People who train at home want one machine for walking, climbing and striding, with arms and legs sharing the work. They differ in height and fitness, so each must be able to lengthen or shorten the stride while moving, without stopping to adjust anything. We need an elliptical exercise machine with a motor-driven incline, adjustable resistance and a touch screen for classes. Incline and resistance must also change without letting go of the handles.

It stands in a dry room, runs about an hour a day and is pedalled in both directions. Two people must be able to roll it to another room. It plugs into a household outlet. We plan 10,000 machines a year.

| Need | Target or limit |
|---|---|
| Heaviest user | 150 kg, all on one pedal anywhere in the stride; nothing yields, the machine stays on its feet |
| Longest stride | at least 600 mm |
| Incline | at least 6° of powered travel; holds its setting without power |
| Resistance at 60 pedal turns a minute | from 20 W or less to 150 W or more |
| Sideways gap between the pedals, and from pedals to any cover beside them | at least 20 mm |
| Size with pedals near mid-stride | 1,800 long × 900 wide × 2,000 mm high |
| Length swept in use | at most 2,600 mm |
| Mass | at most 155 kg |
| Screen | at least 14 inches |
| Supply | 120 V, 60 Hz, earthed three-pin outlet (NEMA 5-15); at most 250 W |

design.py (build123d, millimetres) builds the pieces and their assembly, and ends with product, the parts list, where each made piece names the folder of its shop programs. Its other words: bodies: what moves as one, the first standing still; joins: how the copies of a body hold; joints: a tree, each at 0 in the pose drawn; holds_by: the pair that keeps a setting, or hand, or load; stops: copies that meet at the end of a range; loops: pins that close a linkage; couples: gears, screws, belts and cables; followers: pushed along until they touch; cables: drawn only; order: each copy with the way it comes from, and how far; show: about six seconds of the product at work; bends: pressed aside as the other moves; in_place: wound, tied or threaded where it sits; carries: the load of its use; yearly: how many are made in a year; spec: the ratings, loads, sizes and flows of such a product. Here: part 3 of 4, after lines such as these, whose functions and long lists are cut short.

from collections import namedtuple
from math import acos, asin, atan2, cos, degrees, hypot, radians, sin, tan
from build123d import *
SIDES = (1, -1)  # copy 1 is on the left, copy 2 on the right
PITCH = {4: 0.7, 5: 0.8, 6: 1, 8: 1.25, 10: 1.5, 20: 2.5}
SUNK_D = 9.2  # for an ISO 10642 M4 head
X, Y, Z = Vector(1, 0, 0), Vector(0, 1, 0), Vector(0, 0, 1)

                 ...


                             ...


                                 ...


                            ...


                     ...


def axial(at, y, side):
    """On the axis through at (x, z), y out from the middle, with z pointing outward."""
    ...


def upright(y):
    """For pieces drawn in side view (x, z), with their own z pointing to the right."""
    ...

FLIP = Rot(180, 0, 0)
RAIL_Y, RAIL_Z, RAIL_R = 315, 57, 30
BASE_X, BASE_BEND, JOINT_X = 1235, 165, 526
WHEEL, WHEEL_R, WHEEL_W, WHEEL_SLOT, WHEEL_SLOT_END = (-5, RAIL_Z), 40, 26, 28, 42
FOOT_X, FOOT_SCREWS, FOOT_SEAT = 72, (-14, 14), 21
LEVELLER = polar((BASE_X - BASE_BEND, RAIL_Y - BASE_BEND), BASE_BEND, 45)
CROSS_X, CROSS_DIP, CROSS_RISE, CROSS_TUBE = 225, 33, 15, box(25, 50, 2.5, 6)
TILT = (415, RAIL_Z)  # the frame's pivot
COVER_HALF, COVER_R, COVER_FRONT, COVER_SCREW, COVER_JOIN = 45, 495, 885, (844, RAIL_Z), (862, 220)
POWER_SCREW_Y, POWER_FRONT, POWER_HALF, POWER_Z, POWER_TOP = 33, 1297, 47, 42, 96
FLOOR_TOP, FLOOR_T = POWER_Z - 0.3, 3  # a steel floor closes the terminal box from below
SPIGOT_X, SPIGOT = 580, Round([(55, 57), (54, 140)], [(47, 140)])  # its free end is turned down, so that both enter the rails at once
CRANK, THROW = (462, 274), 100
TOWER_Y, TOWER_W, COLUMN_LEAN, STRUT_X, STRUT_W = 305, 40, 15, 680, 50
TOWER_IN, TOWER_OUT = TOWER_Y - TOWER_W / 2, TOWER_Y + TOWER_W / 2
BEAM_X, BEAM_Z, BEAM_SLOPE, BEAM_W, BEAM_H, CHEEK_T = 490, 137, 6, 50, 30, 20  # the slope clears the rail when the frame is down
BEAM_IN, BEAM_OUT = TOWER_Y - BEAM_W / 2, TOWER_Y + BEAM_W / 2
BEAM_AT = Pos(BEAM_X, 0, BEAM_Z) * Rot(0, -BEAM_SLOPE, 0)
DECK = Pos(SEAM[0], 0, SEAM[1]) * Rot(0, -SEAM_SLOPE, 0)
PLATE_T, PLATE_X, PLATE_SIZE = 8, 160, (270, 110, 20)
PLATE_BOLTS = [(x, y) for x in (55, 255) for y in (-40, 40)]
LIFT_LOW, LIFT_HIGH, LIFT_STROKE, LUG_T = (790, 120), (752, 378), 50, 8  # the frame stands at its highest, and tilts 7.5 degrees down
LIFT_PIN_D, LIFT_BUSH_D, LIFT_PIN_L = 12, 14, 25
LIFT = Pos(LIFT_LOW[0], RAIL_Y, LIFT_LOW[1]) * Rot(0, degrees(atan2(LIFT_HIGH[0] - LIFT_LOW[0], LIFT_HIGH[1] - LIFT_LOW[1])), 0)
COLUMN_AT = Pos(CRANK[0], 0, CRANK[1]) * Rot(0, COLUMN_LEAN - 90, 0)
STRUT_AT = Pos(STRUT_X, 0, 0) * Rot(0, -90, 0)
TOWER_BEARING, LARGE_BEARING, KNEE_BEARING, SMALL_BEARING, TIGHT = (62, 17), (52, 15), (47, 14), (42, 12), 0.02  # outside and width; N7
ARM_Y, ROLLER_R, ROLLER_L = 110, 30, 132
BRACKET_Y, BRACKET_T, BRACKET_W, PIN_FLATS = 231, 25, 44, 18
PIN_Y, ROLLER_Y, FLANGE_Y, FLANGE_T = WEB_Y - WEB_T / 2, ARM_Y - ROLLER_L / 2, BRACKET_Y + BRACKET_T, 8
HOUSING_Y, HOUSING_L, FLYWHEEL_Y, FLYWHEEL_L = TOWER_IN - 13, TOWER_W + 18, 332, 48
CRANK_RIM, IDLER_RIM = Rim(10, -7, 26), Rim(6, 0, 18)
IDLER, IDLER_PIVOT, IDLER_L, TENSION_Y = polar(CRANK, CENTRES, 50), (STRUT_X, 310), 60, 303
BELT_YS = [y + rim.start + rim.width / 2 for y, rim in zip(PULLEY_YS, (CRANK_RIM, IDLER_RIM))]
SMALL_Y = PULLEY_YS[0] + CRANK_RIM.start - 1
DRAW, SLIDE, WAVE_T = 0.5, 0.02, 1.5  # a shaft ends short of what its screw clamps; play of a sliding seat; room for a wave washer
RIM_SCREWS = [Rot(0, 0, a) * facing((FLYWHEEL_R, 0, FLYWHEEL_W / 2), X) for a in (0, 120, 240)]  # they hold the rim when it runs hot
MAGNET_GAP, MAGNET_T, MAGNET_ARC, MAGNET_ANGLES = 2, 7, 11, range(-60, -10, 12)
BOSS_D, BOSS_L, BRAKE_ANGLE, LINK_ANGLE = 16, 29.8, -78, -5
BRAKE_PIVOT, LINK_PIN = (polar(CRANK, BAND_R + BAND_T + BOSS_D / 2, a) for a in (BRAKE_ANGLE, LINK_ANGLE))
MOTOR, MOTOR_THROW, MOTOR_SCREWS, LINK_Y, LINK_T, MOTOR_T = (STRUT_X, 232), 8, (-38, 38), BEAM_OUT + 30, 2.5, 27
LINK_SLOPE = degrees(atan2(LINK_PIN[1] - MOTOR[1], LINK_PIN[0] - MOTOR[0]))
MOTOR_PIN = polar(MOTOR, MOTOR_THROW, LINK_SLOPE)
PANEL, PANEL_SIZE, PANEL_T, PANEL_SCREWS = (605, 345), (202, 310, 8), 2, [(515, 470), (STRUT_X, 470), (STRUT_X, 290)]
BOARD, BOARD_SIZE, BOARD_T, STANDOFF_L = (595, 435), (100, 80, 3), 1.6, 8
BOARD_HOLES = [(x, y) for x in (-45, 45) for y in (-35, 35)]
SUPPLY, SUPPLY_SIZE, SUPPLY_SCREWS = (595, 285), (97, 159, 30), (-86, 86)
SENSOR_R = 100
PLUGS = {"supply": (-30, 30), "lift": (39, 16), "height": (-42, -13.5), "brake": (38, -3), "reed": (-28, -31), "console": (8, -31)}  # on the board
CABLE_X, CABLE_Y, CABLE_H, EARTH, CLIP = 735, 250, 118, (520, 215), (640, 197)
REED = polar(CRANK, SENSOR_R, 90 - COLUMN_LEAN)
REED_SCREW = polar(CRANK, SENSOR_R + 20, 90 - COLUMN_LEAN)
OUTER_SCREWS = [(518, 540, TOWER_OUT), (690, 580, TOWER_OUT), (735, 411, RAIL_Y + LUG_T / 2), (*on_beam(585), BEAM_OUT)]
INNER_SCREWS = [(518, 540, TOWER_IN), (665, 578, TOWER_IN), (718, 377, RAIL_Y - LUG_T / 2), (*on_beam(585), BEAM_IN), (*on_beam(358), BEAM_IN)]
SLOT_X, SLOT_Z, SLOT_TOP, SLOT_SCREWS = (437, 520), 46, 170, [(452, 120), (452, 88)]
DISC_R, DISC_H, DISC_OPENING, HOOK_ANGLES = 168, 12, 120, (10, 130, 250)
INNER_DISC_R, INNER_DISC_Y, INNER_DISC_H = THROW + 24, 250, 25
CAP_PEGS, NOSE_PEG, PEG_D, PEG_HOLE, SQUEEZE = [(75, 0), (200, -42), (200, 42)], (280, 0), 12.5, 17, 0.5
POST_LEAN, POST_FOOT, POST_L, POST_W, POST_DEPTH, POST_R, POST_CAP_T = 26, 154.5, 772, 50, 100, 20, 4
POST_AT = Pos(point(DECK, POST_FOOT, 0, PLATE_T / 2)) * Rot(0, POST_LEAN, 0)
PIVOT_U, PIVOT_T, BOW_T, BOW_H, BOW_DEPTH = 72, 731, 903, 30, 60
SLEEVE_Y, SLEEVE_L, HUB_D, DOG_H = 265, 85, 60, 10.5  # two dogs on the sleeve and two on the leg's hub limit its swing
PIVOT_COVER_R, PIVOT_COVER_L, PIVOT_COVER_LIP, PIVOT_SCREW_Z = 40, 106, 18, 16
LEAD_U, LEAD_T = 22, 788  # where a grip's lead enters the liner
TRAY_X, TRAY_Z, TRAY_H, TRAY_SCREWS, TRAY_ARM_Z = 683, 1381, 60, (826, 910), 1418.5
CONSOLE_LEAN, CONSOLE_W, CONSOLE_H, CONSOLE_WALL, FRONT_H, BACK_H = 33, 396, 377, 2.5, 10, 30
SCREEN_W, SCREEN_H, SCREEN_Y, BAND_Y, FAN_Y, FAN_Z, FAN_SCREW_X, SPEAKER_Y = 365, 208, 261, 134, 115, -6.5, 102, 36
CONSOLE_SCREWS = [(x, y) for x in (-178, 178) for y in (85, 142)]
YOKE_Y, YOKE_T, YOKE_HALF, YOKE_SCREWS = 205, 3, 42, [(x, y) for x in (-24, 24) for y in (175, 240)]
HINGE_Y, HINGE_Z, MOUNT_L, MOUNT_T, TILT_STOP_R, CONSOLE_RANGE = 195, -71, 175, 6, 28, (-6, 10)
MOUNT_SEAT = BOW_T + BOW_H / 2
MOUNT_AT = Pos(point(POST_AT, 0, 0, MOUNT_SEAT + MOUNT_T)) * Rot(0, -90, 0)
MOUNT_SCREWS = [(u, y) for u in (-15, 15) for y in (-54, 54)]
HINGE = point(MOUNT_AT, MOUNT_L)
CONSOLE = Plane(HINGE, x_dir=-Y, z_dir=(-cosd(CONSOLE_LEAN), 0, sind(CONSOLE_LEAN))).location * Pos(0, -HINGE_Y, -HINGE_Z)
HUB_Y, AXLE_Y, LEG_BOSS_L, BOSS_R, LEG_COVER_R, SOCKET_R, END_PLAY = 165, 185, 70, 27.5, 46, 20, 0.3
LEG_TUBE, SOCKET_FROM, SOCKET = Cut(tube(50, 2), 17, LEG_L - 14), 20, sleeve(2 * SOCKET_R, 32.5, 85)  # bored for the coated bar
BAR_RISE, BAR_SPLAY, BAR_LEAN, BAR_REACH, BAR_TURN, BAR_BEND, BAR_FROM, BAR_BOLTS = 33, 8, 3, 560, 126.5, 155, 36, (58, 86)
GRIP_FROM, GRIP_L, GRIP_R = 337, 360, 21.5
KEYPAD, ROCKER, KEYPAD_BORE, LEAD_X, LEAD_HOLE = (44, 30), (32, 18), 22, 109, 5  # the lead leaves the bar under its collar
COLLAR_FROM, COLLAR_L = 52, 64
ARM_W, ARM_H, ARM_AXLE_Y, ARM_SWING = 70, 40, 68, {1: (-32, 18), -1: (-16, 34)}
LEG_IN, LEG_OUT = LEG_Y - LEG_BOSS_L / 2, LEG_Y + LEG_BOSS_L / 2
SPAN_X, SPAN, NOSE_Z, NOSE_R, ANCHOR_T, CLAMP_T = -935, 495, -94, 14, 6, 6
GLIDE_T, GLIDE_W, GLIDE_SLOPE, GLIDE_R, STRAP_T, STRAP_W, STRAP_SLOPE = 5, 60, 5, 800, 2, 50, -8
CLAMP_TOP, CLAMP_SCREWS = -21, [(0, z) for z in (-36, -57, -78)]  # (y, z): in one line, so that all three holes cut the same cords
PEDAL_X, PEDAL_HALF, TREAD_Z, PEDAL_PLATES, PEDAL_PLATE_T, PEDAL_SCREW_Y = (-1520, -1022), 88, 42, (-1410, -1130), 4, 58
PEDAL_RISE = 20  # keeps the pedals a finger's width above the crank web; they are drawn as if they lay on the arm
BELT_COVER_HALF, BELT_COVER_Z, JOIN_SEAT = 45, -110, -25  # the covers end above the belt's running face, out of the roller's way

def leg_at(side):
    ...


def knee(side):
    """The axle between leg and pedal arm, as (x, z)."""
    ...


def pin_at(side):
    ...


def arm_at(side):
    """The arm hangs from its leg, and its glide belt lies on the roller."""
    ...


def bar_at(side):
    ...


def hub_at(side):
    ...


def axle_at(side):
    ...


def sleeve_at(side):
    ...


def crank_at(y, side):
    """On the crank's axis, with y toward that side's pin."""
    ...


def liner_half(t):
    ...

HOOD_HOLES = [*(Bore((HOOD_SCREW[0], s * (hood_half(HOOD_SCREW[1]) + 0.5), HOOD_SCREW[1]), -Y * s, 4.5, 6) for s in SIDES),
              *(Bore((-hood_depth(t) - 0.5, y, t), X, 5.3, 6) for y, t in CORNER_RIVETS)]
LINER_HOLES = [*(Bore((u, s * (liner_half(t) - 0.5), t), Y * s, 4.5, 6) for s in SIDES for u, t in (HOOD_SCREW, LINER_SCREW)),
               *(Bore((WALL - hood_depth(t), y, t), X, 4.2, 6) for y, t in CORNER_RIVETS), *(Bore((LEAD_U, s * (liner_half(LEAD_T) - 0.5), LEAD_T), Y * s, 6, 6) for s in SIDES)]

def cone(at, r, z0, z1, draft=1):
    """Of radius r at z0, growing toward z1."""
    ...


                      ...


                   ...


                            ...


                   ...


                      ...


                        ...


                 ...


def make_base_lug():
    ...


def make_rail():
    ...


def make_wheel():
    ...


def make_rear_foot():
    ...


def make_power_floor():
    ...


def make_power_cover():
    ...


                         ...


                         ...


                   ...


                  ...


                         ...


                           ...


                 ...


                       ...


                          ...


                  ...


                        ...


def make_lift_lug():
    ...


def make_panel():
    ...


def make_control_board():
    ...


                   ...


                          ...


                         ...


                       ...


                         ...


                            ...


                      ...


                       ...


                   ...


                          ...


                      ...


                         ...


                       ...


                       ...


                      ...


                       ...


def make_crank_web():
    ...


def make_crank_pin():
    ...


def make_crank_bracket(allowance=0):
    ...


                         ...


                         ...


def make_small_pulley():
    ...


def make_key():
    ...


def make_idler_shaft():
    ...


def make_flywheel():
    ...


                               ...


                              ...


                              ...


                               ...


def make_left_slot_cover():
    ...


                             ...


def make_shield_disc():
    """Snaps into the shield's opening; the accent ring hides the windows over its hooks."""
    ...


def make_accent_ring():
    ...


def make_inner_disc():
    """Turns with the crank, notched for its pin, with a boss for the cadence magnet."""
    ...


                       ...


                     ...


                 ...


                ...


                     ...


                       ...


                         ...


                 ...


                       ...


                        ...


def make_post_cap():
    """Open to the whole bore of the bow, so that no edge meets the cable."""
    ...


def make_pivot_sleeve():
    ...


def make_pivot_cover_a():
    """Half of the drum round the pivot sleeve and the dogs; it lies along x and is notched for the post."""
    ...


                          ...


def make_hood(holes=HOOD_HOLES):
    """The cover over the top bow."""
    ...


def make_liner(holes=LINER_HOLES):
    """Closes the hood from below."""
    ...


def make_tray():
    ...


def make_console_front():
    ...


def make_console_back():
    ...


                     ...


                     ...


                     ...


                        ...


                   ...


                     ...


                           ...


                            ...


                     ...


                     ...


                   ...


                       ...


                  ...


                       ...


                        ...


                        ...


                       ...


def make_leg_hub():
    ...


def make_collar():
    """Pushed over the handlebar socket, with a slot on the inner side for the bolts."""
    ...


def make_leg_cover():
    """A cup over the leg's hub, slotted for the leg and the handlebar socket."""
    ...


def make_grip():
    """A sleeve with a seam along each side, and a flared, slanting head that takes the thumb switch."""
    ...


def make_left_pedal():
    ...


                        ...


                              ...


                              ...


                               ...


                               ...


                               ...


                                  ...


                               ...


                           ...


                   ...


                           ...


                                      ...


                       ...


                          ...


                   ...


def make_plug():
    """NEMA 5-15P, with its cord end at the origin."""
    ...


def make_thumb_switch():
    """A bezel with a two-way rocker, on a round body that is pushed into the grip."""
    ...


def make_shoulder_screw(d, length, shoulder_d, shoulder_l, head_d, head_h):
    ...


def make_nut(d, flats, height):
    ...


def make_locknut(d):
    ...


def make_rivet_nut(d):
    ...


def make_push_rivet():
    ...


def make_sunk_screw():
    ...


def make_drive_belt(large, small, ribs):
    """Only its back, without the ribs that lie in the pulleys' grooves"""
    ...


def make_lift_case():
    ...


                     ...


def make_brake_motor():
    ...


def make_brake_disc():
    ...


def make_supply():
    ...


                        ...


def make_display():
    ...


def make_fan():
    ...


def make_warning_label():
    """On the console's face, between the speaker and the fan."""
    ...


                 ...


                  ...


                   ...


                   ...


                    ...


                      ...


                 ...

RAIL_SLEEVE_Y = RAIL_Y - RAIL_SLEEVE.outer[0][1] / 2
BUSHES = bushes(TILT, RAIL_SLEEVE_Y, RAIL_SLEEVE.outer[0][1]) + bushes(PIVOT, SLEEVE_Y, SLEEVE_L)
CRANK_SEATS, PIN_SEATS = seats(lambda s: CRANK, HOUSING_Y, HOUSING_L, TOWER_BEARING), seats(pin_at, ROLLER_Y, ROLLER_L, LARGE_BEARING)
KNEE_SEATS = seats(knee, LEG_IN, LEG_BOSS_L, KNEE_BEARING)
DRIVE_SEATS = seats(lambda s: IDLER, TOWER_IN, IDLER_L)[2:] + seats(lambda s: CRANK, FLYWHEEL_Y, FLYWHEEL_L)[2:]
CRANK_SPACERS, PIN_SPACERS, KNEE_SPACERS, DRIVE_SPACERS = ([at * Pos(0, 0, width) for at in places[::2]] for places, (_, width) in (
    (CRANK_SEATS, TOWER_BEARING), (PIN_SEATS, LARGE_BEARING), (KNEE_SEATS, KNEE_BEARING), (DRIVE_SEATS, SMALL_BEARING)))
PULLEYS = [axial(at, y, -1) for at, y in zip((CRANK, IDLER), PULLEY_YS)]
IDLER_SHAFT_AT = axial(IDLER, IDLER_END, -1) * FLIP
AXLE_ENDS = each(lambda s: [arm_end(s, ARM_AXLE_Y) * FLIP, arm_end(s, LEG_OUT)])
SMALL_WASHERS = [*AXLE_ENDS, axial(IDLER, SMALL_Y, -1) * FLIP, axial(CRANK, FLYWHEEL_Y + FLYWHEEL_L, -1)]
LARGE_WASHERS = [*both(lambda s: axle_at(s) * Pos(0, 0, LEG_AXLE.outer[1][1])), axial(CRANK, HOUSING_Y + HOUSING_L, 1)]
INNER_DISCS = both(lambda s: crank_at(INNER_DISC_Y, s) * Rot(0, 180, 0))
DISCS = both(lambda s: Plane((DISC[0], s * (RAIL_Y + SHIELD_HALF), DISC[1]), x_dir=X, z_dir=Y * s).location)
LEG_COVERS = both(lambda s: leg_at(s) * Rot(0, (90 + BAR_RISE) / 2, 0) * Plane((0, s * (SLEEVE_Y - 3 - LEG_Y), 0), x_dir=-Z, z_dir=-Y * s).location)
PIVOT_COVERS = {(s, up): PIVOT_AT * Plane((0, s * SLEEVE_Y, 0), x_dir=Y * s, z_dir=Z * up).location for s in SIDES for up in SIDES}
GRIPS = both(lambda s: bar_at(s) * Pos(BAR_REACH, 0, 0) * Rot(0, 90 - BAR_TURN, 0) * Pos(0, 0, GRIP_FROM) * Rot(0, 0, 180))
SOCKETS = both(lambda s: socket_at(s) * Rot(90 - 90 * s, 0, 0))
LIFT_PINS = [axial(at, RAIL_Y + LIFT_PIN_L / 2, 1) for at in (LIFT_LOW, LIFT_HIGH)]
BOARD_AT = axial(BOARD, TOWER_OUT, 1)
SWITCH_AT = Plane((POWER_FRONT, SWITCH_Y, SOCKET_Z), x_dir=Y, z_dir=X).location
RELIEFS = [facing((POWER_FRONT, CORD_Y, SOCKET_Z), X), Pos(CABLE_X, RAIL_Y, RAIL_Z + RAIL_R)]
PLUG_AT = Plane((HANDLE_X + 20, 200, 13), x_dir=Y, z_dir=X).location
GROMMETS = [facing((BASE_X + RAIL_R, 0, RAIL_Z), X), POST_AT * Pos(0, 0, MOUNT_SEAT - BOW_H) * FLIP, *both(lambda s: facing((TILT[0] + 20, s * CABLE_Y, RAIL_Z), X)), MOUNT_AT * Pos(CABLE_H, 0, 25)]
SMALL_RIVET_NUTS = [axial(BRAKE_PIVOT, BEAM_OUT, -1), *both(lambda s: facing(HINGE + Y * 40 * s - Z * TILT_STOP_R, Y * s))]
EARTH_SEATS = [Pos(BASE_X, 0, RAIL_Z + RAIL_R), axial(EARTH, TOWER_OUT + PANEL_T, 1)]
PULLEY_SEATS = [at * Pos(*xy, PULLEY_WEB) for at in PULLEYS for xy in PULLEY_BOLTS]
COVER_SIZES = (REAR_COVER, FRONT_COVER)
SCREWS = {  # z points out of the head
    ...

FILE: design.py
    "Wheel bolt": both(lambda s: axial(WHEEL, RAIL_Y + RAIL_R, s)),
    "Wheel nut": both(lambda s: axial(WHEEL, RAIL_Y - RAIL_R, s) * FLIP),  # only snug, so that the wheel stays free
    "Tilt bolt": both(lambda s: axial(TILT, BEAM_IN + 70, s)),
    "Power cover screw": both(lambda s: Pos(BASE_X, s * POWER_SCREW_Y, RAIL_Z + RAIL_R + 2.5)),

    "Base cover screw": each(lambda s: [Pos(0, s * RAIL_Y, 0) * axial(COVER_SCREW, RAIL_R + 2.5, w) for w in SIDES]),
    "Base cover tie": both(lambda s: left(COVER_JOIN, s * RAIL_Y - JOIN_SEAT - 2.5)),
    "Lift bolt": LIFT_PINS,
    "Lift nut": [at * Pos(0, 0, -LIFT_PIN_L) * FLIP for at in LIFT_PINS],
    "Crank bolt": both(lambda s: crank_at(BRACKET_Y + BRACKET_T / 2, s) * Pos(BRACKET_W / 2, THROW, 0) * Rot(0, 90, 0)),
    "Crank nut": both(lambda s: crank_at(BRACKET_Y + BRACKET_T / 2, s) * Pos(-BRACKET_W / 2, THROW, 0) * Rot(0, -90, 0)),
    "Pulley screw": [at * Pos(0, 0, 1.6) for at in PULLEY_SEATS],
    "Rim screw": [axial(CRANK, FLYWHEEL_Y, -1) * at * Pos(0, 0, 4.48 - SUNK_D / 2) for at in RIM_SCREWS],
    "Idler bolt": [axial(IDLER_PIVOT, TOWER_OUT + LUG_T, -1)],
    "Idler nut": [axial(IDLER_PIVOT, TOWER_IN, -1) * FLIP],
    "Tension bolt": [facing((STRUT_X + STRUT_W / 2, -TENSION_Y, IDLER[1]), X)],
    "Tension nut": [facing((STRUT_X - STRUT_W / 2, -TENSION_Y, IDLER[1]), -X)],
    "Shaft screw": [*(at * Pos(0, 0, 5) for at in AXLE_ENDS), *(at * Pos(0, 0, 2) for at in SMALL_WASHERS[4:]), *both(lambda s: axial(CRANK, BRACKET_Y - 3, s) * FLIP)],
    "Axle screw": [at * Pos(0, 0, 2.5) for at in LARGE_WASHERS],
    "Brake pivot": [SMALL_RIVET_NUTS[0] * Pos(0, 0, 30)],
    "Link screw": [axial(at, LINK_Y + 3, -1) for at in (LINK_PIN, MOTOR_PIN)],
    "Motor screw": [axial((STRUT_X, MOTOR[1] + z), TOWER_OUT + 3, -1) for z in MOTOR_SCREWS],
    "Panel screw": [axial(at, TOWER_OUT + PANEL_T, 1) for at in PANEL_SCREWS],
    "Supply screw": [axial((SUPPLY[0], SUPPLY[1] + z), TOWER_OUT + PANEL_T + 1.5, 1) for z in SUPPLY_SCREWS],
    "Earth screw": [at * Pos(0, 0, 0.5) for at in EARTH_SEATS],
    "Clip screw": [axial(CLIP, TOWER_OUT + PANEL_T + 1, 1)],
    "Board screw": [BOARD_AT * Pos(*at, STANDOFF_L + BOARD_T) for at in BOARD_HOLES],
    "Reed screw": [left(REED_SCREW, TOWER_IN - 3)],
    "Outer shield screw": each(lambda s: [axial(at, at[2] + 2.5, s) for at in OUTER_SCREWS]),
    "Inner shield screw": each(lambda s: [axial(at, at[2] - 2.5, s) * FLIP for at in INNER_SCREWS]),
    "Slot cover screw": each(lambda s: [axial(at, BEAM_IN - CHEEK_T - 2.5, s) * FLIP for at in SLOT_SCREWS]),
    "Upright bolt": each(lambda s: [deck(s, PLATE_T / 2) * Pos(*at) for at in PLATE_BOLTS]),
    "Pivot cover screw": [at * Pos(PIVOT_SCREW_Z, 0, HUB_D / 2 + 2.5) for at in PIVOT_COVERS.values()],
    "Leg cover screw": both(lambda s: axle_at(s) * Pos(0, 0, -2.5) * FLIP),
    "Handlebar bolt": [at * facing((x, SOCKET_R, 0), Y) for at in SOCKETS for x in BAR_BOLTS],
    "Hood screw": [POST_AT * facing(Vector(h.at) + h.along * 0.45, -h.along) for h in HOOD_HOLES[:2] + LINER_HOLES[:4]],
    "Corner rivet": [POST_AT * facing(Vector(h.at) + h.along * 0.45, -h.along) for h in HOOD_HOLES[2:]],
    "Tray screw": [Pos(x, 0, TRAY_ARM_Z + 10) for x in TRAY_SCREWS],
    "Mount screw": [POST_AT * Pos(*at, MOUNT_SEAT + MOUNT_T) for at in MOUNT_SCREWS],
    "Hinge bolt": [facing(HINGE - Y * (YOKE_HALF + YOKE_T), -Y)],
    "Hinge nut": [facing(HINGE + Y * (YOKE_HALF + YOKE_T), Y)],
    "Tilt stop": SMALL_RIVET_NUTS[1:],
    "Yoke screw": [CONSOLE * Pos(*at, -BACK_H - YOKE_T) * FLIP for at in YOKE_SCREWS],
    "Console screw": [CONSOLE * Pos(*at, -7.5) * FLIP for at in CONSOLE_SCREWS],
    "Fan screw": both(lambda s: CONSOLE * Pos(s * FAN_SCREW_X, FAN_Y, FAN_Z) * FLIP),
    "Clamp screw": each(lambda s: [at * facing((SPAN + GLIDE_T + STRAP_T + CLAMP_T, *yz), X) for at in anchors(s) for yz in CLAMP_SCREWS]),
    "Clamp nut": each(lambda s: [at * facing((SPAN - ANCHOR_T, *yz), -X) for at in anchors(s) for yz in CLAMP_SCREWS]),
    "Pedal screw": each(lambda s: [arm_at(s) * Pos(x, w * PEDAL_SCREW_Y, ARM_H / 2 + PEDAL_RISE) * FLIP for x in PEDAL_PLATES for w in SIDES]),
    "Belt cover screw": each(lambda s: [arm_at(s) * axial(at, ARM_W / 2 + 2.5, w) for c in COVER_SIZES for at in c.arm_screws for w in SIDES]),
    "Belt cover tie": each(lambda s: [arm_side(s) * Pos(*at, JOIN_SEAT + 2.5) for c in COVER_SIZES for at in c.join_screws])}


def copies(places, piece):
    return [place * piece for place in places]


if __name__ == "__main__":
    m4, tapping = make_pan_screw(4, 10), make_pan_screw(4.2, 16)
    assembly = Compound(children=[
        Pos(0, 0, RAIL_Z) * make_base_tube(),  # Base tube-1
        Pos(0, 0, RAIL_Z) * make_handle(),  # Handle-1
        left(LIFT_LOW, RAIL_Y + LUG_T / 2) * make_base_lug(),  # Base lug-1
        *copies(both(lambda s: Pos(LEVELLER[0], s * LEVELLER[1], 18)), make_foot_boss()),  # Foot boss
        *copies(both(lambda s: Pos(LEVELLER[0], s * LEVELLER[1], 0)), make_levelling_foot()),  # Levelling foot
        *copies(both(lambda s: Pos(SPIGOT_X, s * RAIL_Y, RAIL_Z) * Rot(0, -90, 0)), make_spigot()),  # Spigot
        *copies(both(lambda s: Pos(0, s * RAIL_Y, RAIL_Z)), make_rail()),  # Rail
        Pos(CROSS_X, 0, RAIL_Z) * make_stabilizer_tube(),  # Stabilizer tube-1
        *copies(both(lambda s: axial(TILT, RAIL_SLEEVE_Y, s)), make_rail_sleeve()),  # Rail sleeve
        *copies(BUSHES, make_bush()),  # Bush
        *copies(both(lambda s: Pos(FOOT_X, s * RAIL_Y, 0)), make_rear_foot()),  # Rear foot
        *copies(both(lambda s: axial(WHEEL, RAIL_Y, s)), make_wheel()),  # Wheel
        Pos() * make_power_cover(),  # Power cover-1
        Pos(0, 0, FLOOR_TOP - FLOOR_T) * make_power_floor(),  # Power floor-1
        *copies(RELIEFS, make_strain_relief()),  # Strain relief
        PLUG_AT * make_plug(),  # Mains plug-1
        SWITCH_AT * make_switch(),  # Power switch-1
        *copies(both(lambda s: upright(s * RAIL_Y)), make_base_cover_a()),  # Base cover A
        *copies(both(lambda s: upright(s * RAIL_Y)), make_base_cover_b()),  # Base cover B
        LIFT * make_lift_case(),  # Lift motor-1
        LIFT * make_lift_rod(),  # Lift rod-1
        *copies([left(at, RAIL_Y + LUG_T / 2) for at in (LIFT_LOW, LIFT_HIGH)], make_ring(LIFT_PIN_D, LIFT_BUSH_D + 0.04, LUG_T)),  # Lift bush
        *copies(both(lambda s: Pos(0, s * TOWER_Y, 0) * BEAM_AT), make_beam()),  # Beam
        *copies(both(lambda s: Pos(0, s * TOWER_Y, 0) * COLUMN_AT), make_column()),  # Column
        *copies(both(lambda s: Pos(0, s * TOWER_Y, 0) * STRUT_AT), make_strut()),  # Strut
        axial(IDLER_PIVOT, TOWER_IN, -1) * Rot(0, -90, 0) * make_strut_sleeve(),  # Strut sleeve-1
        Pos(STRUT_X - STRUT_W / 2, -TENSION_Y, IDLER[1]) * make_tension_sleeve(),  # Tension sleeve-1
        *copies(SMALL_RIVET_NUTS, make_rivet_nut(6)),  # Small rivet nut
        *copies(both(lambda s: axial(CRANK, HOUSING_Y, s)), make_crank_housing()),  # Crank housing
        *copies(both(lambda s: deck(s, -1.5 * PLATE_T)), make_tower_plate()),  # Tower plate
        *copies(both(lambda s: upright(s * RAIL_Y + LUG_T / 2)), make_lift_lug()),  # Lift lug
        *copies(both(lambda s: upright(s * (BEAM_IN - CHEEK_T / 2) + CHEEK_T / 2)), make_cheek()),  # Cheek
        Pos(TILT[0], 0, TILT[1]) * Rot(0, 0, 90) * make_frame_tube(),  # Frame tube-1
        *copies(CRANK_SEATS, make_ring(37, *TOWER_BEARING)),  # Crank bearing
        *copies(CRANK_SEATS, make_ring(25, 36.6, TOWER_BEARING[1])),  # Crank bearing ring
        *copies(PIN_SEATS, make_ring(34, *LARGE_BEARING)),  # Pin bearing
        *copies(PIN_SEATS, make_ring(25, 33.6, LARGE_BEARING[1])),  # Pin bearing ring
        *copies(KNEE_SEATS, make_ring(29.2, *KNEE_BEARING)),  # Bearing
        *copies(KNEE_SEATS, make_ring(20, 28.8, KNEE_BEARING[1])),  # Bearing ring
        *copies(DRIVE_SEATS, make_ring(27.4, *SMALL_BEARING)),  # Drive bearing
        *copies(DRIVE_SEATS, make_ring(20, 27, SMALL_BEARING[1])),  # Drive bearing ring
        *copies(CRANK_SPACERS, make_crank_spacer()),  # Crank spacer
        *copies(PIN_SPACERS, make_pin_spacer()),  # Pin spacer
        *copies(KNEE_SPACERS, make_knee_spacer()),  # Knee spacer
        DRIVE_SPACERS[0] * make_idler_spacer(),  # Idler spacer-1
        DRIVE_SPACERS[1] * make_flywheel_spacer(),  # Flywheel spacer-1
        Plane((CRANK[0], 0, CRANK[1]), x_dir=Z, z_dir=Y).location * make_crank_web(),  # Crank web-1
        *copies(both(lambda s: axial(pin_at(s), PIN_Y, s)), make_crank_pin()),  # Crank pin
        *copies(both(lambda s: axial(pin_at(s), ROLLER_Y, s)), make_roller()),  # Roller
        *copies(both(lambda s: axial(pin_at(s), ROLLER_Y + ROLLER_L, s)), make_ring(25.5, 32, WAVE_T)),  # Wave washer
        *copies(both(lambda s: axial(pin_at(s), ROLLER_Y + ROLLER_L + WAVE_T, s) * Rot(0, -90, 0)), make_roller_spacer()),  # Roller spacer
        *copies(both(lambda s: axial(CRANK, BRACKET_Y, s) * Rot(0, 0, 180)), make_crank_bracket()),  # Crank bracket
        axial(CRANK, BRACKET_Y, 1) * make_left_stub(),  # Left stub-1
        axial(CRANK, BRACKET_Y, -1) * make_right_stub(),  # Right stub-1
        *copies([p * Pos(0, 0, -FLANGE_T) for p in PULLEYS], make_flange()),  # Flange
        PULLEYS[0] * make_crank_pulley(),  # Crank pulley-1
        PULLEYS[1] * make_large_pulley(),  # Large pulley-1
        *copies(PULLEY_SEATS, make_ring(6.4, 18, 1.6)),  # Pulley washer
        upright(-TOWER_OUT) * make_idler_arm(),  # Idler arm-1
        axial(IDLER, TOWER_IN, -1) * make_idler_housing(),  # Idler housing-1
        IDLER_SHAFT_AT * make_idler_shaft(),  # Idler shaft-1
        IDLER_SHAFT_AT * make_key(),  # Key-1
        axial(IDLER, SMALL_Y, -1) * make_small_pulley(),  # Small pulley-1
        axial(CRANK, FLYWHEEL_Y, -1) * make_flywheel(),  # Flywheel-1
        axial(CRANK, FLYWHEEL_Y, -1) * make_flywheel_rim(),  # Flywheel rim-1

        upright(-BELT_YS[0]) * make_drive_belt(CRANK, IDLER, CRANK_RIM.ribs),  # Crank belt-1
        upright(-BELT_YS[1]) * make_drive_belt(IDLER, CRANK, IDLER_RIM.ribs),  # Flywheel belt-1
        *copies(SMALL_WASHERS, make_ring(8.4, 24, 2)),  # Shaft washer
        *copies([p * Pos(0, 0, -3) for p in SCREWS["Shaft screw"][:4] + SCREWS["Shaft screw"][6:]], make_ring(8.4, 12, 3)),  # Cover sleeve
        *copies(LARGE_WASHERS, make_ring(10.5, 30, 2.5)),  # Axle washer
        axial(CRANK, FLYWHEEL_Y + 0.5, -1) * make_brake_band(),  # Brake band-1
        *copies([axial(CRANK, FLYWHEEL_Y + 0.5, -1) * Rot(0, 0, a) for a in MAGNET_ANGLES], make_magnet()),  # Brake magnet
        SMALL_RIVET_NUTS[0] * Pos(0, 0, 0.1) * make_pivot_boss(),  # Pivot boss-1

        axial(LINK_PIN, LINK_Y - BOSS_L, -1) * make_link_boss(),  # Link boss-1
        axial(MOTOR_PIN, LINK_Y + 0.25, -1) * Rot(0, 0, LINK_SLOPE) * make_brake_link(),  # Brake link-1
        axial(MOTOR, TOWER_OUT, -1) * make_brake_motor(),  # Brake motor-1
        axial(MOTOR, TOWER_OUT, -1) * Rot(0, 0, LINK_SLOPE) * make_brake_disc(),  # Brake motor disc-1
        upright(TOWER_OUT + PANEL_T) * make_panel(),  # Panel-1
        *copies([BOARD_AT * Pos(*xy) for xy in BOARD_HOLES], make_ring(3, 4.2, STANDOFF_L)),  # Standoff
        BOARD_AT * Pos(0, 0, STANDOFF_L) * make_control_board(),  # Control board-1
        axial(SUPPLY, TOWER_OUT + PANEL_T, 1) * make_supply(),  # Power supply-1
        axial(CLIP, TOWER_OUT + PANEL_T, 1) * make_cable_clip(),  # Cable clip-1
        *copies(GROMMETS, make_grommet(9, 14, 18)),  # Grommet
        *copies(EARTH_SEATS, make_ring(4.3, 8, 0.5)),  # Earth washer
        left(REED, TOWER_IN) * Rot(0, 0, 90 - COLUMN_LEAN) * make_reed_switch(),  # Reed switch-1
        upright(RAIL_Y) * make_left_outer_shield(),  # Left outer shield-1
        upright(RAIL_Y) * make_left_inner_shield(),  # Left inner shield-1
        upright(-RAIL_Y) * make_right_outer_shield(),  # Right outer shield-1
        upright(-RAIL_Y) * make_right_inner_shield(),  # Right inner shield-1
        upright(RAIL_Y) * make_left_slot_cover(),  # Left slot cover-1
        upright(-RAIL_Y) * make_right_slot_cover(),  # Right slot cover-1
        *copies(DISCS, make_shield_disc()),  # Shield disc
        *copies([p * Pos(0, 0, DISC_H) for p in DISCS], make_accent_ring()),  # Accent ring
        *copies(INNER_DISCS, make_inner_disc()),  # Inner disc
        INNER_DISCS[0] * Pos(0, -SENSOR_R, INNER_DISC_Y - FLANGE_Y) * cone((0, 0), 5, 0, 4, 0),  # Cadence magnet-1
        *copies(both(lambda s: deck(s, 0.3)), make_shield_cap()),  # Shield cap
        *copies(both(lambda s: deck(s, 0.3)), make_cap_nose()),  # Cap nose
        *copies(both(lambda s: deck(s, -PLATE_T / 2)), make_foot_plate()),  # Foot plate
        *copies(each(lambda s: [deck(s, -PLATE_T / 2) * Pos(*at) for at in (*CAP_PEGS, NOSE_PEG)]), make_ring(PEG_D - SQUEEZE, PEG_HOLE + SQUEEZE, PLATE_T)),  # Peg bush
        *copies(both(lambda s: POST_AT * Pos(0, s * RAIL_Y, 0) * Rot(0, -90, 0)), make_post()),  # Post
        *copies(both(lambda s: POST_AT * Pos(0, s * RAIL_Y, POST_L)), make_post_cap()),  # Post cap
        *copies(both(sleeve_at), make_pivot_sleeve()),  # Pivot sleeve
        POST_AT * make_bow(),  # Bow-1
        Pos(0, 0, TRAY_ARM_Z) * make_tray_arm(),  # Tray arm-1
        *copies([PIVOT_COVERS[s, s] for s in SIDES], make_pivot_cover_b()),  # Pivot cover B
        *copies([PIVOT_COVERS[s, -s] for s in SIDES], make_pivot_cover_a()),  # Pivot cover A
        POST_AT * make_hood(),  # Hood-1
        POST_AT * make_liner(),  # Liner-1
        Pos(0, 0, TRAY_Z) * make_tray(),  # Tray-1
        *copies([POST_AT * Pos(*at, MOUNT_SEAT) for at in MOUNT_SCREWS], make_rivet_nut(8)),  # Large rivet nut
        POST_AT * Pos(0, 0, MOUNT_SEAT) * make_mount_plate(),  # Mount plate-1
        MOUNT_AT * make_mount_tube(),  # Mount tube-1
        Pos(HINGE) * Rot(0, 0, 90) * make_hinge_sleeve(),  # Hinge sleeve-1
        *copies(both(lambda s: facing(HINGE + Y * 40 * s, Y * s)), make_ring(10.5, 20, 2)),  # Friction washer
        CONSOLE * Pos(0, YOKE_Y, 0) * make_yoke(),  # Yoke-1
        CONSOLE * make_console_front(),  # Console front-1
        CONSOLE * Rot(0, 180, 0) * make_console_back(),  # Console back-1
        CONSOLE * make_display(),  # Display-1
        CONSOLE * Pos(0, 0, FRONT_H) * make_warning_label(),  # Warning label-1
        CONSOLE * Pos(0, FAN_Y, FAN_Z) * make_fan(),  # Fan-1
        *copies(both(hub_at), make_leg_hub()),  # Leg hub
        *copies(both(axle_at), make_leg_axle()),  # Leg axle
        *copies(both(lambda s: leg_at(s) * Rot(0, 90, 0)), make_leg_tube()),  # Leg tube
        *copies(both(lambda s: axial(knee(s), LEG_IN, s)), make_leg_boss()),  # Leg boss
        *copies([p * Pos(SOCKET_FROM, 0, 0) * Rot(0, 90, 0) for p in SOCKETS], make_socket()),  # Socket
        *copies(LEG_COVERS, make_leg_cover()),  # Leg cover
        bar_at(1) * make_left_handlebar(),  # Left handlebar-1
        bar_at(-1) * make_right_handlebar(),  # Right handlebar-1
        *copies([p * Pos(BAR_FROM, 0, 0) * Rot(0, 90, 0) for p in SOCKETS], make_bar_plug()),  # Bar plug
        *copies([p * Pos(COLLAR_FROM, 0, 0) * Rot(0, 90, 0) for p in SOCKETS], make_collar()),  # Collar
        *copies(GRIPS, make_grip()),  # Grip
        *copies(GRIPS, make_thumb_switch()),  # Thumb switch
        *copies(both(lambda s: bar_at(s) * facing((LEAD_X, -16 * s, 0), -Y * s)), make_grommet(3.2, LEAD_HOLE, 7.5)),  # Lead grommet
        *copies(both(arm_at), make_arm_tube()),  # Arm tube
        *copies(both(lambda s: arm_end(s, ARM_AXLE_Y)), make_arm_axle()),  # Arm axle
        *copies(each(anchors), make_anchor()),  # Anchor
        *copies(both(lambda s: arm_at(s) * Pos(0, 0, (ARM_H + PEDAL_RISE) / 2)), make_pedal_riser()),  # Pedal riser
        *copies(each(lambda s: [arm_at(s) * Pos(x, 0, ARM_H / 2 + PEDAL_RISE) for x in PEDAL_PLATES]), make_pedal_plate()),  # Pedal plate
        *copies(both(lambda s: anchors(s)[1]), make_glide_belt()),  # Glide belt
        *copies(both(lambda s: anchors(s)[1]), make_strap()),  # Strap
        *copies([p * Plane.YZ.offset(SPAN + GLIDE_T + STRAP_T).location for p in each(anchors)], make_belt_clamp()),  # Belt clamp
        *copies([p * Pos(0, 0, 2) for p in AXLE_ENDS], make_axle_cover()),  # Axle cover
        arm_at(1) * Pos(0, 0, PEDAL_RISE) * make_left_pedal(),  # Left pedal-1
        arm_at(-1) * Pos(0, 0, PEDAL_RISE) * make_right_pedal(),  # Right pedal-1
        *copies(both(arm_side), make_rear_belt_cover_a()),  # Rear belt cover A
        *copies(both(arm_side), make_rear_belt_cover_b()),  # Rear belt cover B
        *copies(both(arm_side), make_front_belt_cover_a()),  # Front belt cover A
        *copies(both(arm_side), make_front_belt_cover_b()),  # Front belt cover B
        *copies(SCREWS["Joint bolt"], make_button_screw(10, 75)),  # Joint bolt
        *copies(SCREWS["Joint nut"], make_locknut(10)),  # Joint nut
        *copies(SCREWS["Foot screw"], make_pan_screw(4, 12)),  # Foot screw
        *copies(SCREWS["Wheel bolt"], make_button_screw(10, 75)),  # Wheel bolt
        *copies(SCREWS["Wheel nut"], make_locknut(10)),  # Wheel nut
        *copies(SCREWS["Tilt bolt"], make_shoulder_screw(20, 27, 25, 70, 36, 16)),  # Tilt bolt
        *copies(SCREWS["Power cover screw"], m4),  # Power cover screw
        *copies(SCREWS["Base cover screw"], m4),  # Base cover screw
        *copies(SCREWS["Base cover tie"], tapping),  # Base cover tie
        *copies(SCREWS["Lift bolt"], make_shoulder_screw(10, 16, LIFT_PIN_D, LIFT_PIN_L, 18, 9)),  # Lift bolt
        *copies(SCREWS["Lift nut"], make_locknut(10)),  # Lift nut
        *copies(SCREWS["Crank bolt"], make_cap_screw(12, 60)),  # Crank bolt
        *copies(SCREWS["Crank nut"], make_locknut(12)),  # Crank nut
        *copies(SCREWS["Pulley screw"], make_button_screw(6, 12)),  # Pulley screw
        *copies(SCREWS["Rim screw"], make_sunk_screw()),  # Rim screw
        *copies(SCREWS["Idler bolt"], make_cap_screw(12, 65)),  # Idler bolt
        *copies(SCREWS["Idler nut"], make_locknut(12)),  # Idler nut
        *copies(SCREWS["Tension bolt"], make_cap_screw(8, 110)),  # Tension bolt
        *copies(SCREWS["Tension nut"], make_nut(8, 13, 6.8)),  # Tension nut
        *copies(SCREWS["Shaft screw"], make_button_screw(8, 16)),  # Shaft screw
        *copies(SCREWS["Axle screw"], make_button_screw(10, 20)),  # Axle screw
        *copies(SCREWS["Brake pivot"], make_shoulder_screw(6, 11, 8, 30, 13, 5.5)),  # Brake pivot
        *copies(SCREWS["Link screw"], make_shoulder_screw(5, 7, 7, 3, 11, 2.7)),  # Link screw
        *copies(SCREWS["Motor screw"], m4),  # Motor screw
        *copies(SCREWS["Panel screw"], m4),  # Panel screw
        *copies(SCREWS["Supply screw"], make_pan_screw(4, 6)),  # Supply screw
        *copies(SCREWS["Earth screw"], make_pan_screw(4, 6)),  # Earth screw
        *copies(SCREWS["Clip screw"], make_pan_screw(4, 6)),  # Clip screw
        *copies(SCREWS["Board screw"], make_pan_screw(3, 6)),  # Board screw
        *copies(SCREWS["Reed screw"], m4),  # Reed screw
        *copies(SCREWS["Outer shield screw"], m4),  # Outer shield screw
        *copies(SCREWS["Inner shield screw"], m4),  # Inner shield screw
        *copies(SCREWS["Slot cover screw"], m4),  # Slot cover screw
        *copies(SCREWS["Upright bolt"], make_cap_screw(8, 16)),  # Upright bolt
        *copies(SCREWS["Pivot cover screw"], make_pan_screw(4, 8)),  # Pivot cover screw
        *copies(SCREWS["Leg cover screw"], m4),  # Leg cover screw
        *copies(SCREWS["Handlebar bolt"], make_button_screw(8, 20)),  # Handlebar bolt
        *copies(SCREWS["Hood screw"], make_pan_screw(4, 12)),  # Hood screw
        *copies(SCREWS["Corner rivet"], make_push_rivet()),  # Corner rivet
        *copies(SCREWS["Tray screw"], m4),  # Tray screw
        *copies(SCREWS["Mount screw"], make_button_screw(8, 20)),  # Mount screw
        *copies(SCREWS["Hinge bolt"], make_cap_screw(10, 110)),  # Hinge bolt
        *copies(SCREWS["Hinge nut"], make_locknut(10)),  # Hinge nut
        *copies(SCREWS["Tilt stop"], make_cap_screw(6, 12)),  # Tilt stop
        *copies(SCREWS["Yoke screw"], make_button_screw(6, 16)),  # Yoke screw
        *copies(SCREWS["Console screw"], make_pan_screw(4.2, 13)),  # Console screw
        *copies(SCREWS["Fan screw"], make_pan_screw(4.2, 13)),  # Fan screw
        *copies(SCREWS["Clamp screw"], make_button_screw(10, 30)),  # Clamp screw
        *copies(SCREWS["Clamp nut"], make_nut(10, 17, 8)),  # Clamp nut
        *copies(SCREWS["Pedal screw"], tapping),  # Pedal screw
        *copies(SCREWS["Belt cover screw"], m4),  # Belt cover screw
        *copies(SCREWS["Belt cover tie"], tapping),  # Belt cover tie
    ])


def made(material, finish, *names):
    return {name: {"folder": name.lower().replace(" ", "_"), "material": material, "finish": finish} for name in names}


def bought(spec, *names, **more):
    return {name: {"bought": spec, **more} for name in names}


def thread(d, z0, z1, male=True, at=(0, 0)):
    return {"male": male, "d": d, "pitch": PITCH[d], "from": [*at, z0], "to": [*at, z1]}


def of(name, *numbers): return [f"{name}-{n}" for n in numbers or range(1, len(SCREWS[name]) + 1)]
def one(*names): return [f"{name}-1" for name in names]
def two(*names): return [f"{name}-{n}" for name in names for n in (1, 2)]
def pair(n): return 2 * n - 1, 2 * n
def clamp_nuts(k): return of("Clamp nut", 3 * k - 2, 3 * k - 1, 3 * k)
def share(name, n): return of(name)[(n - 1) * len(of(name)) // 2:n * len(of(name)) // 2]
def join(how, copy, *others): return [[copy, other, how] for other in others]
def put(names, way=Z, travel=60, **more): return {"put": [names] if isinstance(names, str) else names, "from": way, "travel": travel, **more}
def group(name, first, *steps): return {"group": name, "steps": [{"put": [first] if isinstance(first, str) else first}, *steps]}
def hinge(name, on, at, y=0, **more): return {"name": name, "type": "hinge", "on": on, "moves": name, "at": [at[0], y, at[1]], "axis": Y, **more}


def screw(name, *numbers, travel=30):
    return [put(f"{name}-{n}", way(SCREWS[name][n - 1], 0, 0, 1), travel) for n in numbers or range(1, len(SCREWS[name]) + 1)]


def half(name, n, travel=30):
    return screw(name, *(int(copy.rpartition("-")[2]) for copy in share(name, n)), travel=travel)


def bearings(name, n, side, between):
    first, second = (put([f"{name}-{k}", f"{name} ring-{k}"], Y * side * out, 20) for k, out in zip(pair(n), (-1, 1)))
    return [first, put(between, Y * side, ROLLER_L), second]


def pressed(name, n, housing, shaft=None):
    """Without a shaft, the inner rings slide on and are clamped."""
    return [*join("press", housing, *of(name, *pair(n))), *(join("press", shaft, *of(f"{name} ring", *pair(n))) if shaft else [])]


HANDS = [(1, 1, "Left"), (2, -1, "Right")]  # copy number, side, name
DECK_UP, POST_UP, CONSOLE_OUT = way(DECK, 0, 0, 1), way(POST_AT, 0, 0, 1), way(CONSOLE, 0, 0, 1)
STEEL, PAINT, ZINC = "mild steel S235", "dark grey paint", "zinc steel"


def leg_body(n, hand):
    return [*(f"{name}-{n}" for name in ("Leg hub", "Leg axle", "Leg tube", "Leg boss", "Socket", "Bar plug", "Leg cover", "Leg cover screw", "Collar", "Grip", "Thumb switch", "Lead grommet", "Axle washer", "Axle screw")),
            f"{hand} handlebar-1", *of("Bearing", *pair(n)), *share("Handlebar bolt", n)]


def arm_body(n, hand):
    return [*(f"{name}-{n}" for name in ("Arm tube", "Arm axle", "Pedal riser", "Knee spacer", "Glide belt", "Strap", "Rear belt cover A", "Rear belt cover B", "Front belt cover A", "Front belt cover B")), f"{hand} pedal-1",
            *(c for name in ("Anchor", "Pedal plate", "Belt clamp", "Axle cover", "Cover sleeve", "Shaft washer", "Shaft screw", "Bearing ring") for c in of(name, *pair(n))),
            *(c for name in ("Clamp screw", "Clamp nut", "Pedal screw", "Belt cover screw", "Belt cover tie") for c in share(name, n))]

def side_joins(n, side, hand):
    """The welds are MIG fillets, dressed flush where a piece bears on them; the clamp nuts are projection welded."""
    pegs = of("Peg bush", *range(4 * n - 3, 4 * n + 1))
    return [*join("weld", "Base tube-1", f"Foot boss-{n}", f"Spigot-{n}"), *join("weld", f"Rail-{n}", "Stabilizer tube-1", f"Rail sleeve-{n}"),
            *join("press", f"Rail sleeve-{n}", *of("Bush", *pair(n))), *join("press", f"Pivot sleeve-{n}", *of("Bush", *pair(n + 2))),
            *join("weld", f"Column-{n}", f"Beam-{n}", f"Crank housing-{n}", f"Tower plate-{n}"), *join("weld", f"Strut-{n}", f"Beam-{n}", f"Tower plate-{n}", f"Lift lug-{n}"),
            *join("weld", f"Cheek-{n}", f"Beam-{n}", "Frame tube-1"), *join("weld", f"Post-{n}", f"Foot plate-{n}", f"Post cap-{n}", f"Pivot sleeve-{n}"), *join("weld", "Bow-1", f"Post cap-{n}"),
            *pressed("Crank bearing", n, f"Crank housing-{n}", f"{hand} stub-1"), *pressed("Pin bearing", n, f"Roller-{n}"), *pressed("Bearing", n, f"Leg boss-{n}"),
            *join("weld", "Crank web-1", f"Crank pin-{n}"), *join("weld", f"{hand} stub-1", f"Crank bracket-{n}"),
            *join("snap", f"Shield disc-{n}", f"{hand} outer shield-1"), *join("glue", f"Accent ring-{n}", f"Shield disc-{n}"),
            *join("press", f"Foot plate-{n}", *pegs), *join("press", f"Shield cap-{n}", *pegs[:3]), *join("press", f"Cap nose-{n}", pegs[3]),
            *join("weld", f"Leg hub-{n}", f"Leg axle-{n}", f"Leg tube-{n}", f"Socket-{n}"), *join("weld", f"Leg boss-{n}", f"Leg tube-{n}"), *join("weld", f"Bar plug-{n}", f"{hand} handlebar-1"),
            *(j for k in pair(n) for j in join("weld", f"Anchor-{k}", *clamp_nuts(k))),
            *join("press", f"{hand} handlebar-1", f"Grip-{n}", f"Collar-{n}", f"Lead grommet-{n}"), *join("press", f"Grip-{n}", f"Thumb switch-{n}"),
            *join("weld", f"Arm tube-{n}", f"Arm axle-{n}", f"Pedal riser-{n}", *of("Anchor", *pair(n))), *join("weld", f"Pedal riser-{n}", *of("Pedal plate", *pair(n)))]


def tower_steps(n, side, hand):
    return [group(f"tower {n}", f"Column-{n}", put(f"Crank housing-{n}", Y * side), put(f"Beam-{n}", -Z), put(f"Strut-{n}"), put(f"Lift lug-{n}", X),
                  put(f"Tower plate-{n}", DECK_UP), put(f"Cheek-{n}", -Y * side)), put(f"@tower {n}", Y * side)]


def post_steps(n, side, hand):
    return [group(f"post {n}", f"Post-{n}", put(f"Foot plate-{n}", -DECK_UP), put(f"Pivot sleeve-{n}", way(POST_AT, 1, 0, 0)), put(f"Post cap-{n}", POST_UP)), put(f"@post {n}", -POST_UP)]


def shield_steps(n, side, hand):
    return [put(f"Base cover A-{n}", -Y, 90), put(f"Base cover B-{n}", Y, 90), *half("Base cover screw", n), *screw("Base cover tie", n, travel=90),
            {"put": [f"{hand} inner shield-1"], "path": [-Y * side * 64, Z * 640]}, *half("Inner shield screw", n, 85),
            put(f"{hand} slot cover-1", -Y * side, 40), *half("Slot cover screw", n, 40),
            *([group("cadence disc", "Inner disc-1", put("Cadence magnet-1", Y, 10))] if side > 0 else []),
            {"put": ["@cadence disc" if side > 0 else "Inner disc-2"], "path": [-Y * side * 28, -Z * side * 45, -X * 400]}, put(f"Cover sleeve-{4 + n}", -Y * side, 20), *screw("Shaft screw", 6 + n, travel=20),
            put(f"{hand} outer shield-1", Y * side, 100), *half("Outer shield screw", n, 85), put(f"Shield disc-{n}", Y * side, 20), put(f"Accent ring-{n}", Y * side, 20)]

def leg_steps(n, side, hand):
    arm, bar = arm_at(side), way(bar_at(side), 1, 0, 0)
    ahead, up = way(arm, 1, 0, 0), way(arm, 0, 0, 1)
    return [group(f"leg {n}", f"Leg tube-{n}", put(f"Leg hub-{n}", way(leg_at(side), 0, 0, 1)), put(f"Leg boss-{n}", way(leg_at(side), 0, 0, -1)), put(f"Socket-{n}", bar),
                  put(f"Leg axle-{n}", Y * side, 90), *bearings("Bearing", n, side, f"Knee spacer-{n}")), put(f"@leg {n}", -Y * side, 110), put(f"Axle washer-{n}", Y * side), *screw("Axle screw", n),
            *({"put": [f"Pivot cover {'B' if side == s else 'A'}-{n}"], "path": [POST_UP * s * 45, way(POST_AT, 120, 0, 0)]} for s in SIDES), *half("Pivot cover screw", n),
            put(f"Leg cover-{n}", -Y * side, 110), *screw("Leg cover screw", n, travel=50),
            group(f"arm {n}", f"Arm tube-{n}", put(f"Arm axle-{n}", ahead), put(f"Pedal riser-{n}", up), put(of("Pedal plate", *pair(n)), up),
                  *(step for k in pair(n) for step in (group(f"anchor {k}", f"Anchor-{k}", put(clamp_nuts(k), up)), put(f"@anchor {k}", -up)))),
            {"put": [f"@arm {n}"], "turn": {"at": arm.position, "axis": Y, "angle": 9}, "path": [-Y * side * 75, Z * 350, -X * 1600]},
            *(put(f"{name}-{k}", Y * side * out, 10) for k, out in zip(pair(n), (-1, 1)) for name in ("Shaft washer", "Axle cover", "Cover sleeve")), *screw("Shaft screw", *pair(n), travel=20),
            {"put": [f"Glide belt-{n}"], "in_place": "threaded"}, {"put": [f"Strap-{n}"], "in_place": "threaded"},  # cut flat, and laid over and under the roller
            *(put(f"Belt clamp-{k}", ahead * out, 20) for k, out in zip(pair(n), (-1, 1))), *half("Clamp screw", n),
            *(put(f"{end} belt cover {kind}-{n}", Y * out, 50 + 25 * (kind == "A")) for end in ("Rear", "Front") for kind, out in (("A", -1), ("B", 1))),
            *half("Belt cover screw", n, 22), *half("Belt cover tie", n, 85)]


def pedal_steps(n, side, hand):
    return [put(f"{hand} pedal-1", way(arm_at(side), 0, 0, 1)), *half("Pedal screw", n, 20)]


def handlebar_steps(n, side, hand):
    bar, grip = way(bar_at(side), 1, 0, 0), way(GRIPS[n - 1], 0, 0, 1)
    return [group(f"handlebar {n}", f"{hand} handlebar-1", put(f"Bar plug-{n}", -bar, 70), put(f"Lead grommet-{n}", way(bar_at(side), 0, -side, 0), 10),
                  put(f"Collar-{n}", -bar, 90), put(f"Grip-{n}", grip, GRIP_L), put(f"Thumb switch-{n}", grip)),
            put(f"@handlebar {n}", bar, 80), *({"put": [bolt], "path": [way(SOCKETS[n - 1], 0, 62, 0), -X * 800]} for bolt in share("Handlebar bolt", n))]


def handed(steps): return [step for hand in HANDS for step in steps(*hand)]
def plug(name, pin=0): return [point(BOARD_AT, PLUGS[name][0] + pin, PLUGS[name][1], STANDOFF_L + BOARD_T + z) for z in (0, 22)]


def wire(d, **runs):
    """A cable through its points, body by body."""
    bodies, places = zip(*((body.replace("_", " "), Vector(at)) for body, run in runs.items() for at in run))
    ways = [((at - before).normalized() + (after - at).normalized()).normalized() for before, at, after in zip([2 * places[0] - places[1], *places], places, [*places[1:], 2 * places[-1] - places[-2]])]
    return {"d": d, "finish": "black rubber", "through": [list(stop) for stop in zip(bodies, places, ways)]}


def grip_lead(n, side, hand):
    """Down the handlebar, out under its collar, in a slack loop to the liner, and up with the console's cable."""
    centre, lane = (BAR_REACH - BAR_BEND * tand(BAR_TURN / 2), BAR_BEND), 2.2 * side
    bend = [(x, 0, z) for x, z in (polar(centre, BAR_BEND, BAR_TURN * k / 4 - 90) for k in (4, 3, 2, 1, 0))]
    outlet = [(x, -side * y, 0) for x, y in ((LEAD_X + 20, 0), (LEAD_X + 4, 3), (LEAD_X, 10), (LEAD_X, 18), (LEAD_X - 6, 23), (COLLAR_FROM + 6, 24), (COLLAR_FROM - 2, 31))]
    loop = [(u, side * y, t) for u, y, t in ((-2, 264, 728), (-7, 268, 762), (12, 274, LEAD_T - 3))]  # long enough for the leg's whole swing
    trough = [(LEAD_U, side * y, t) for y, t in ((liner_half(LEAD_T), LEAD_T), (293, LEAD_T + 12), (278, 842), (230, 864), (40, 866))]
    riser = [(-2, lane, t) for t in (MOUNT_SEAT - BOW_H - 8, BOW_T, BOW_T + 20)]
    return wire(3, **{f"{hand.lower()}_leg": [*(point(GRIPS[n - 1], z=GRIP_L - z) for z in (20, 60)), *(point(bar_at(side), *at) for at in bend + outlet)]},
                frame=[*(point(POST_AT, *at) for at in loop + trough + riser), point(MOUNT_AT, CABLE_H - 25, lane), point(MOUNT_AT, CABLE_H, lane, 25)],
                console=[point(CONSOLE, x, y, z) for x, y, z in ((-lane, 144, -BACK_H), (-4 * lane, 147, -18), (-8 * lane, 160, -14))])


def crossing(side):
    """Into the frame tube, past the end of the tilt bolt."""
    return [(TILT[0] + x, side * (CABLE_Y + y), RAIL_Z + z) for x, y, z in ((165, 20, 55), (85, 16, 15), (55, 3, 0), (30, 0, 0), (17, -1, 0), (11, -10, 0), (8, -40, 0), (8, -80, 0))]


MIDDLE, SUPPLY_LOW, SUPPLY_TOP = TOWER_OUT + PANEL_T + SUPPLY_SIZE[2] / 2, SUPPLY[1] - SUPPLY_SIZE[1] / 2, SUPPLY[1] + SUPPLY_SIZE[1] / 2
CORD_END, FEED_START, FEED_END = point(RELIEFS[0], z=-10), point(GROMMETS[0], z=5), Vector(CLIP[0] - 45, MIDDLE - 10, CLIP[1] - 12)  # where the sheaths end
FEED_RUN = [(BASE_X + 22, 0, 0), (BASE_X, 35, 0), (BASE_X, RAIL_Y - BASE_BEND, 0), (*LEVELLER, 8), (BASE_X - BASE_BEND, RAIL_Y, 12), (CABLE_X + 35, RAIL_Y, 0), (CABLE_X, RAIL_Y, 22), (CABLE_X, RAIL_Y, 36), (CABLE_X + 8, RAIL_Y + 27, 85)]
EARTHS = [point(at, 4.5, 0, 1.5) for at in SCREWS["Earth screw"]]  # ring terminals on bare metal
CONSOLE_RUN = [point(deck(1, 0), POST_FOOT + 15, 0, z) for z in (-40, 0)] + [point(POST_AT, 0, y, t) for y, t in ((RAIL_Y, 80), (RAIL_Y, 160), (RAIL_Y, POST_L - 40), (RAIL_Y, BOW_T - 85), (RAIL_Y - 25, BOW_T - 25), (RAIL_Y - 85, BOW_T), (30, BOW_T), (0, BOW_T + 20))]
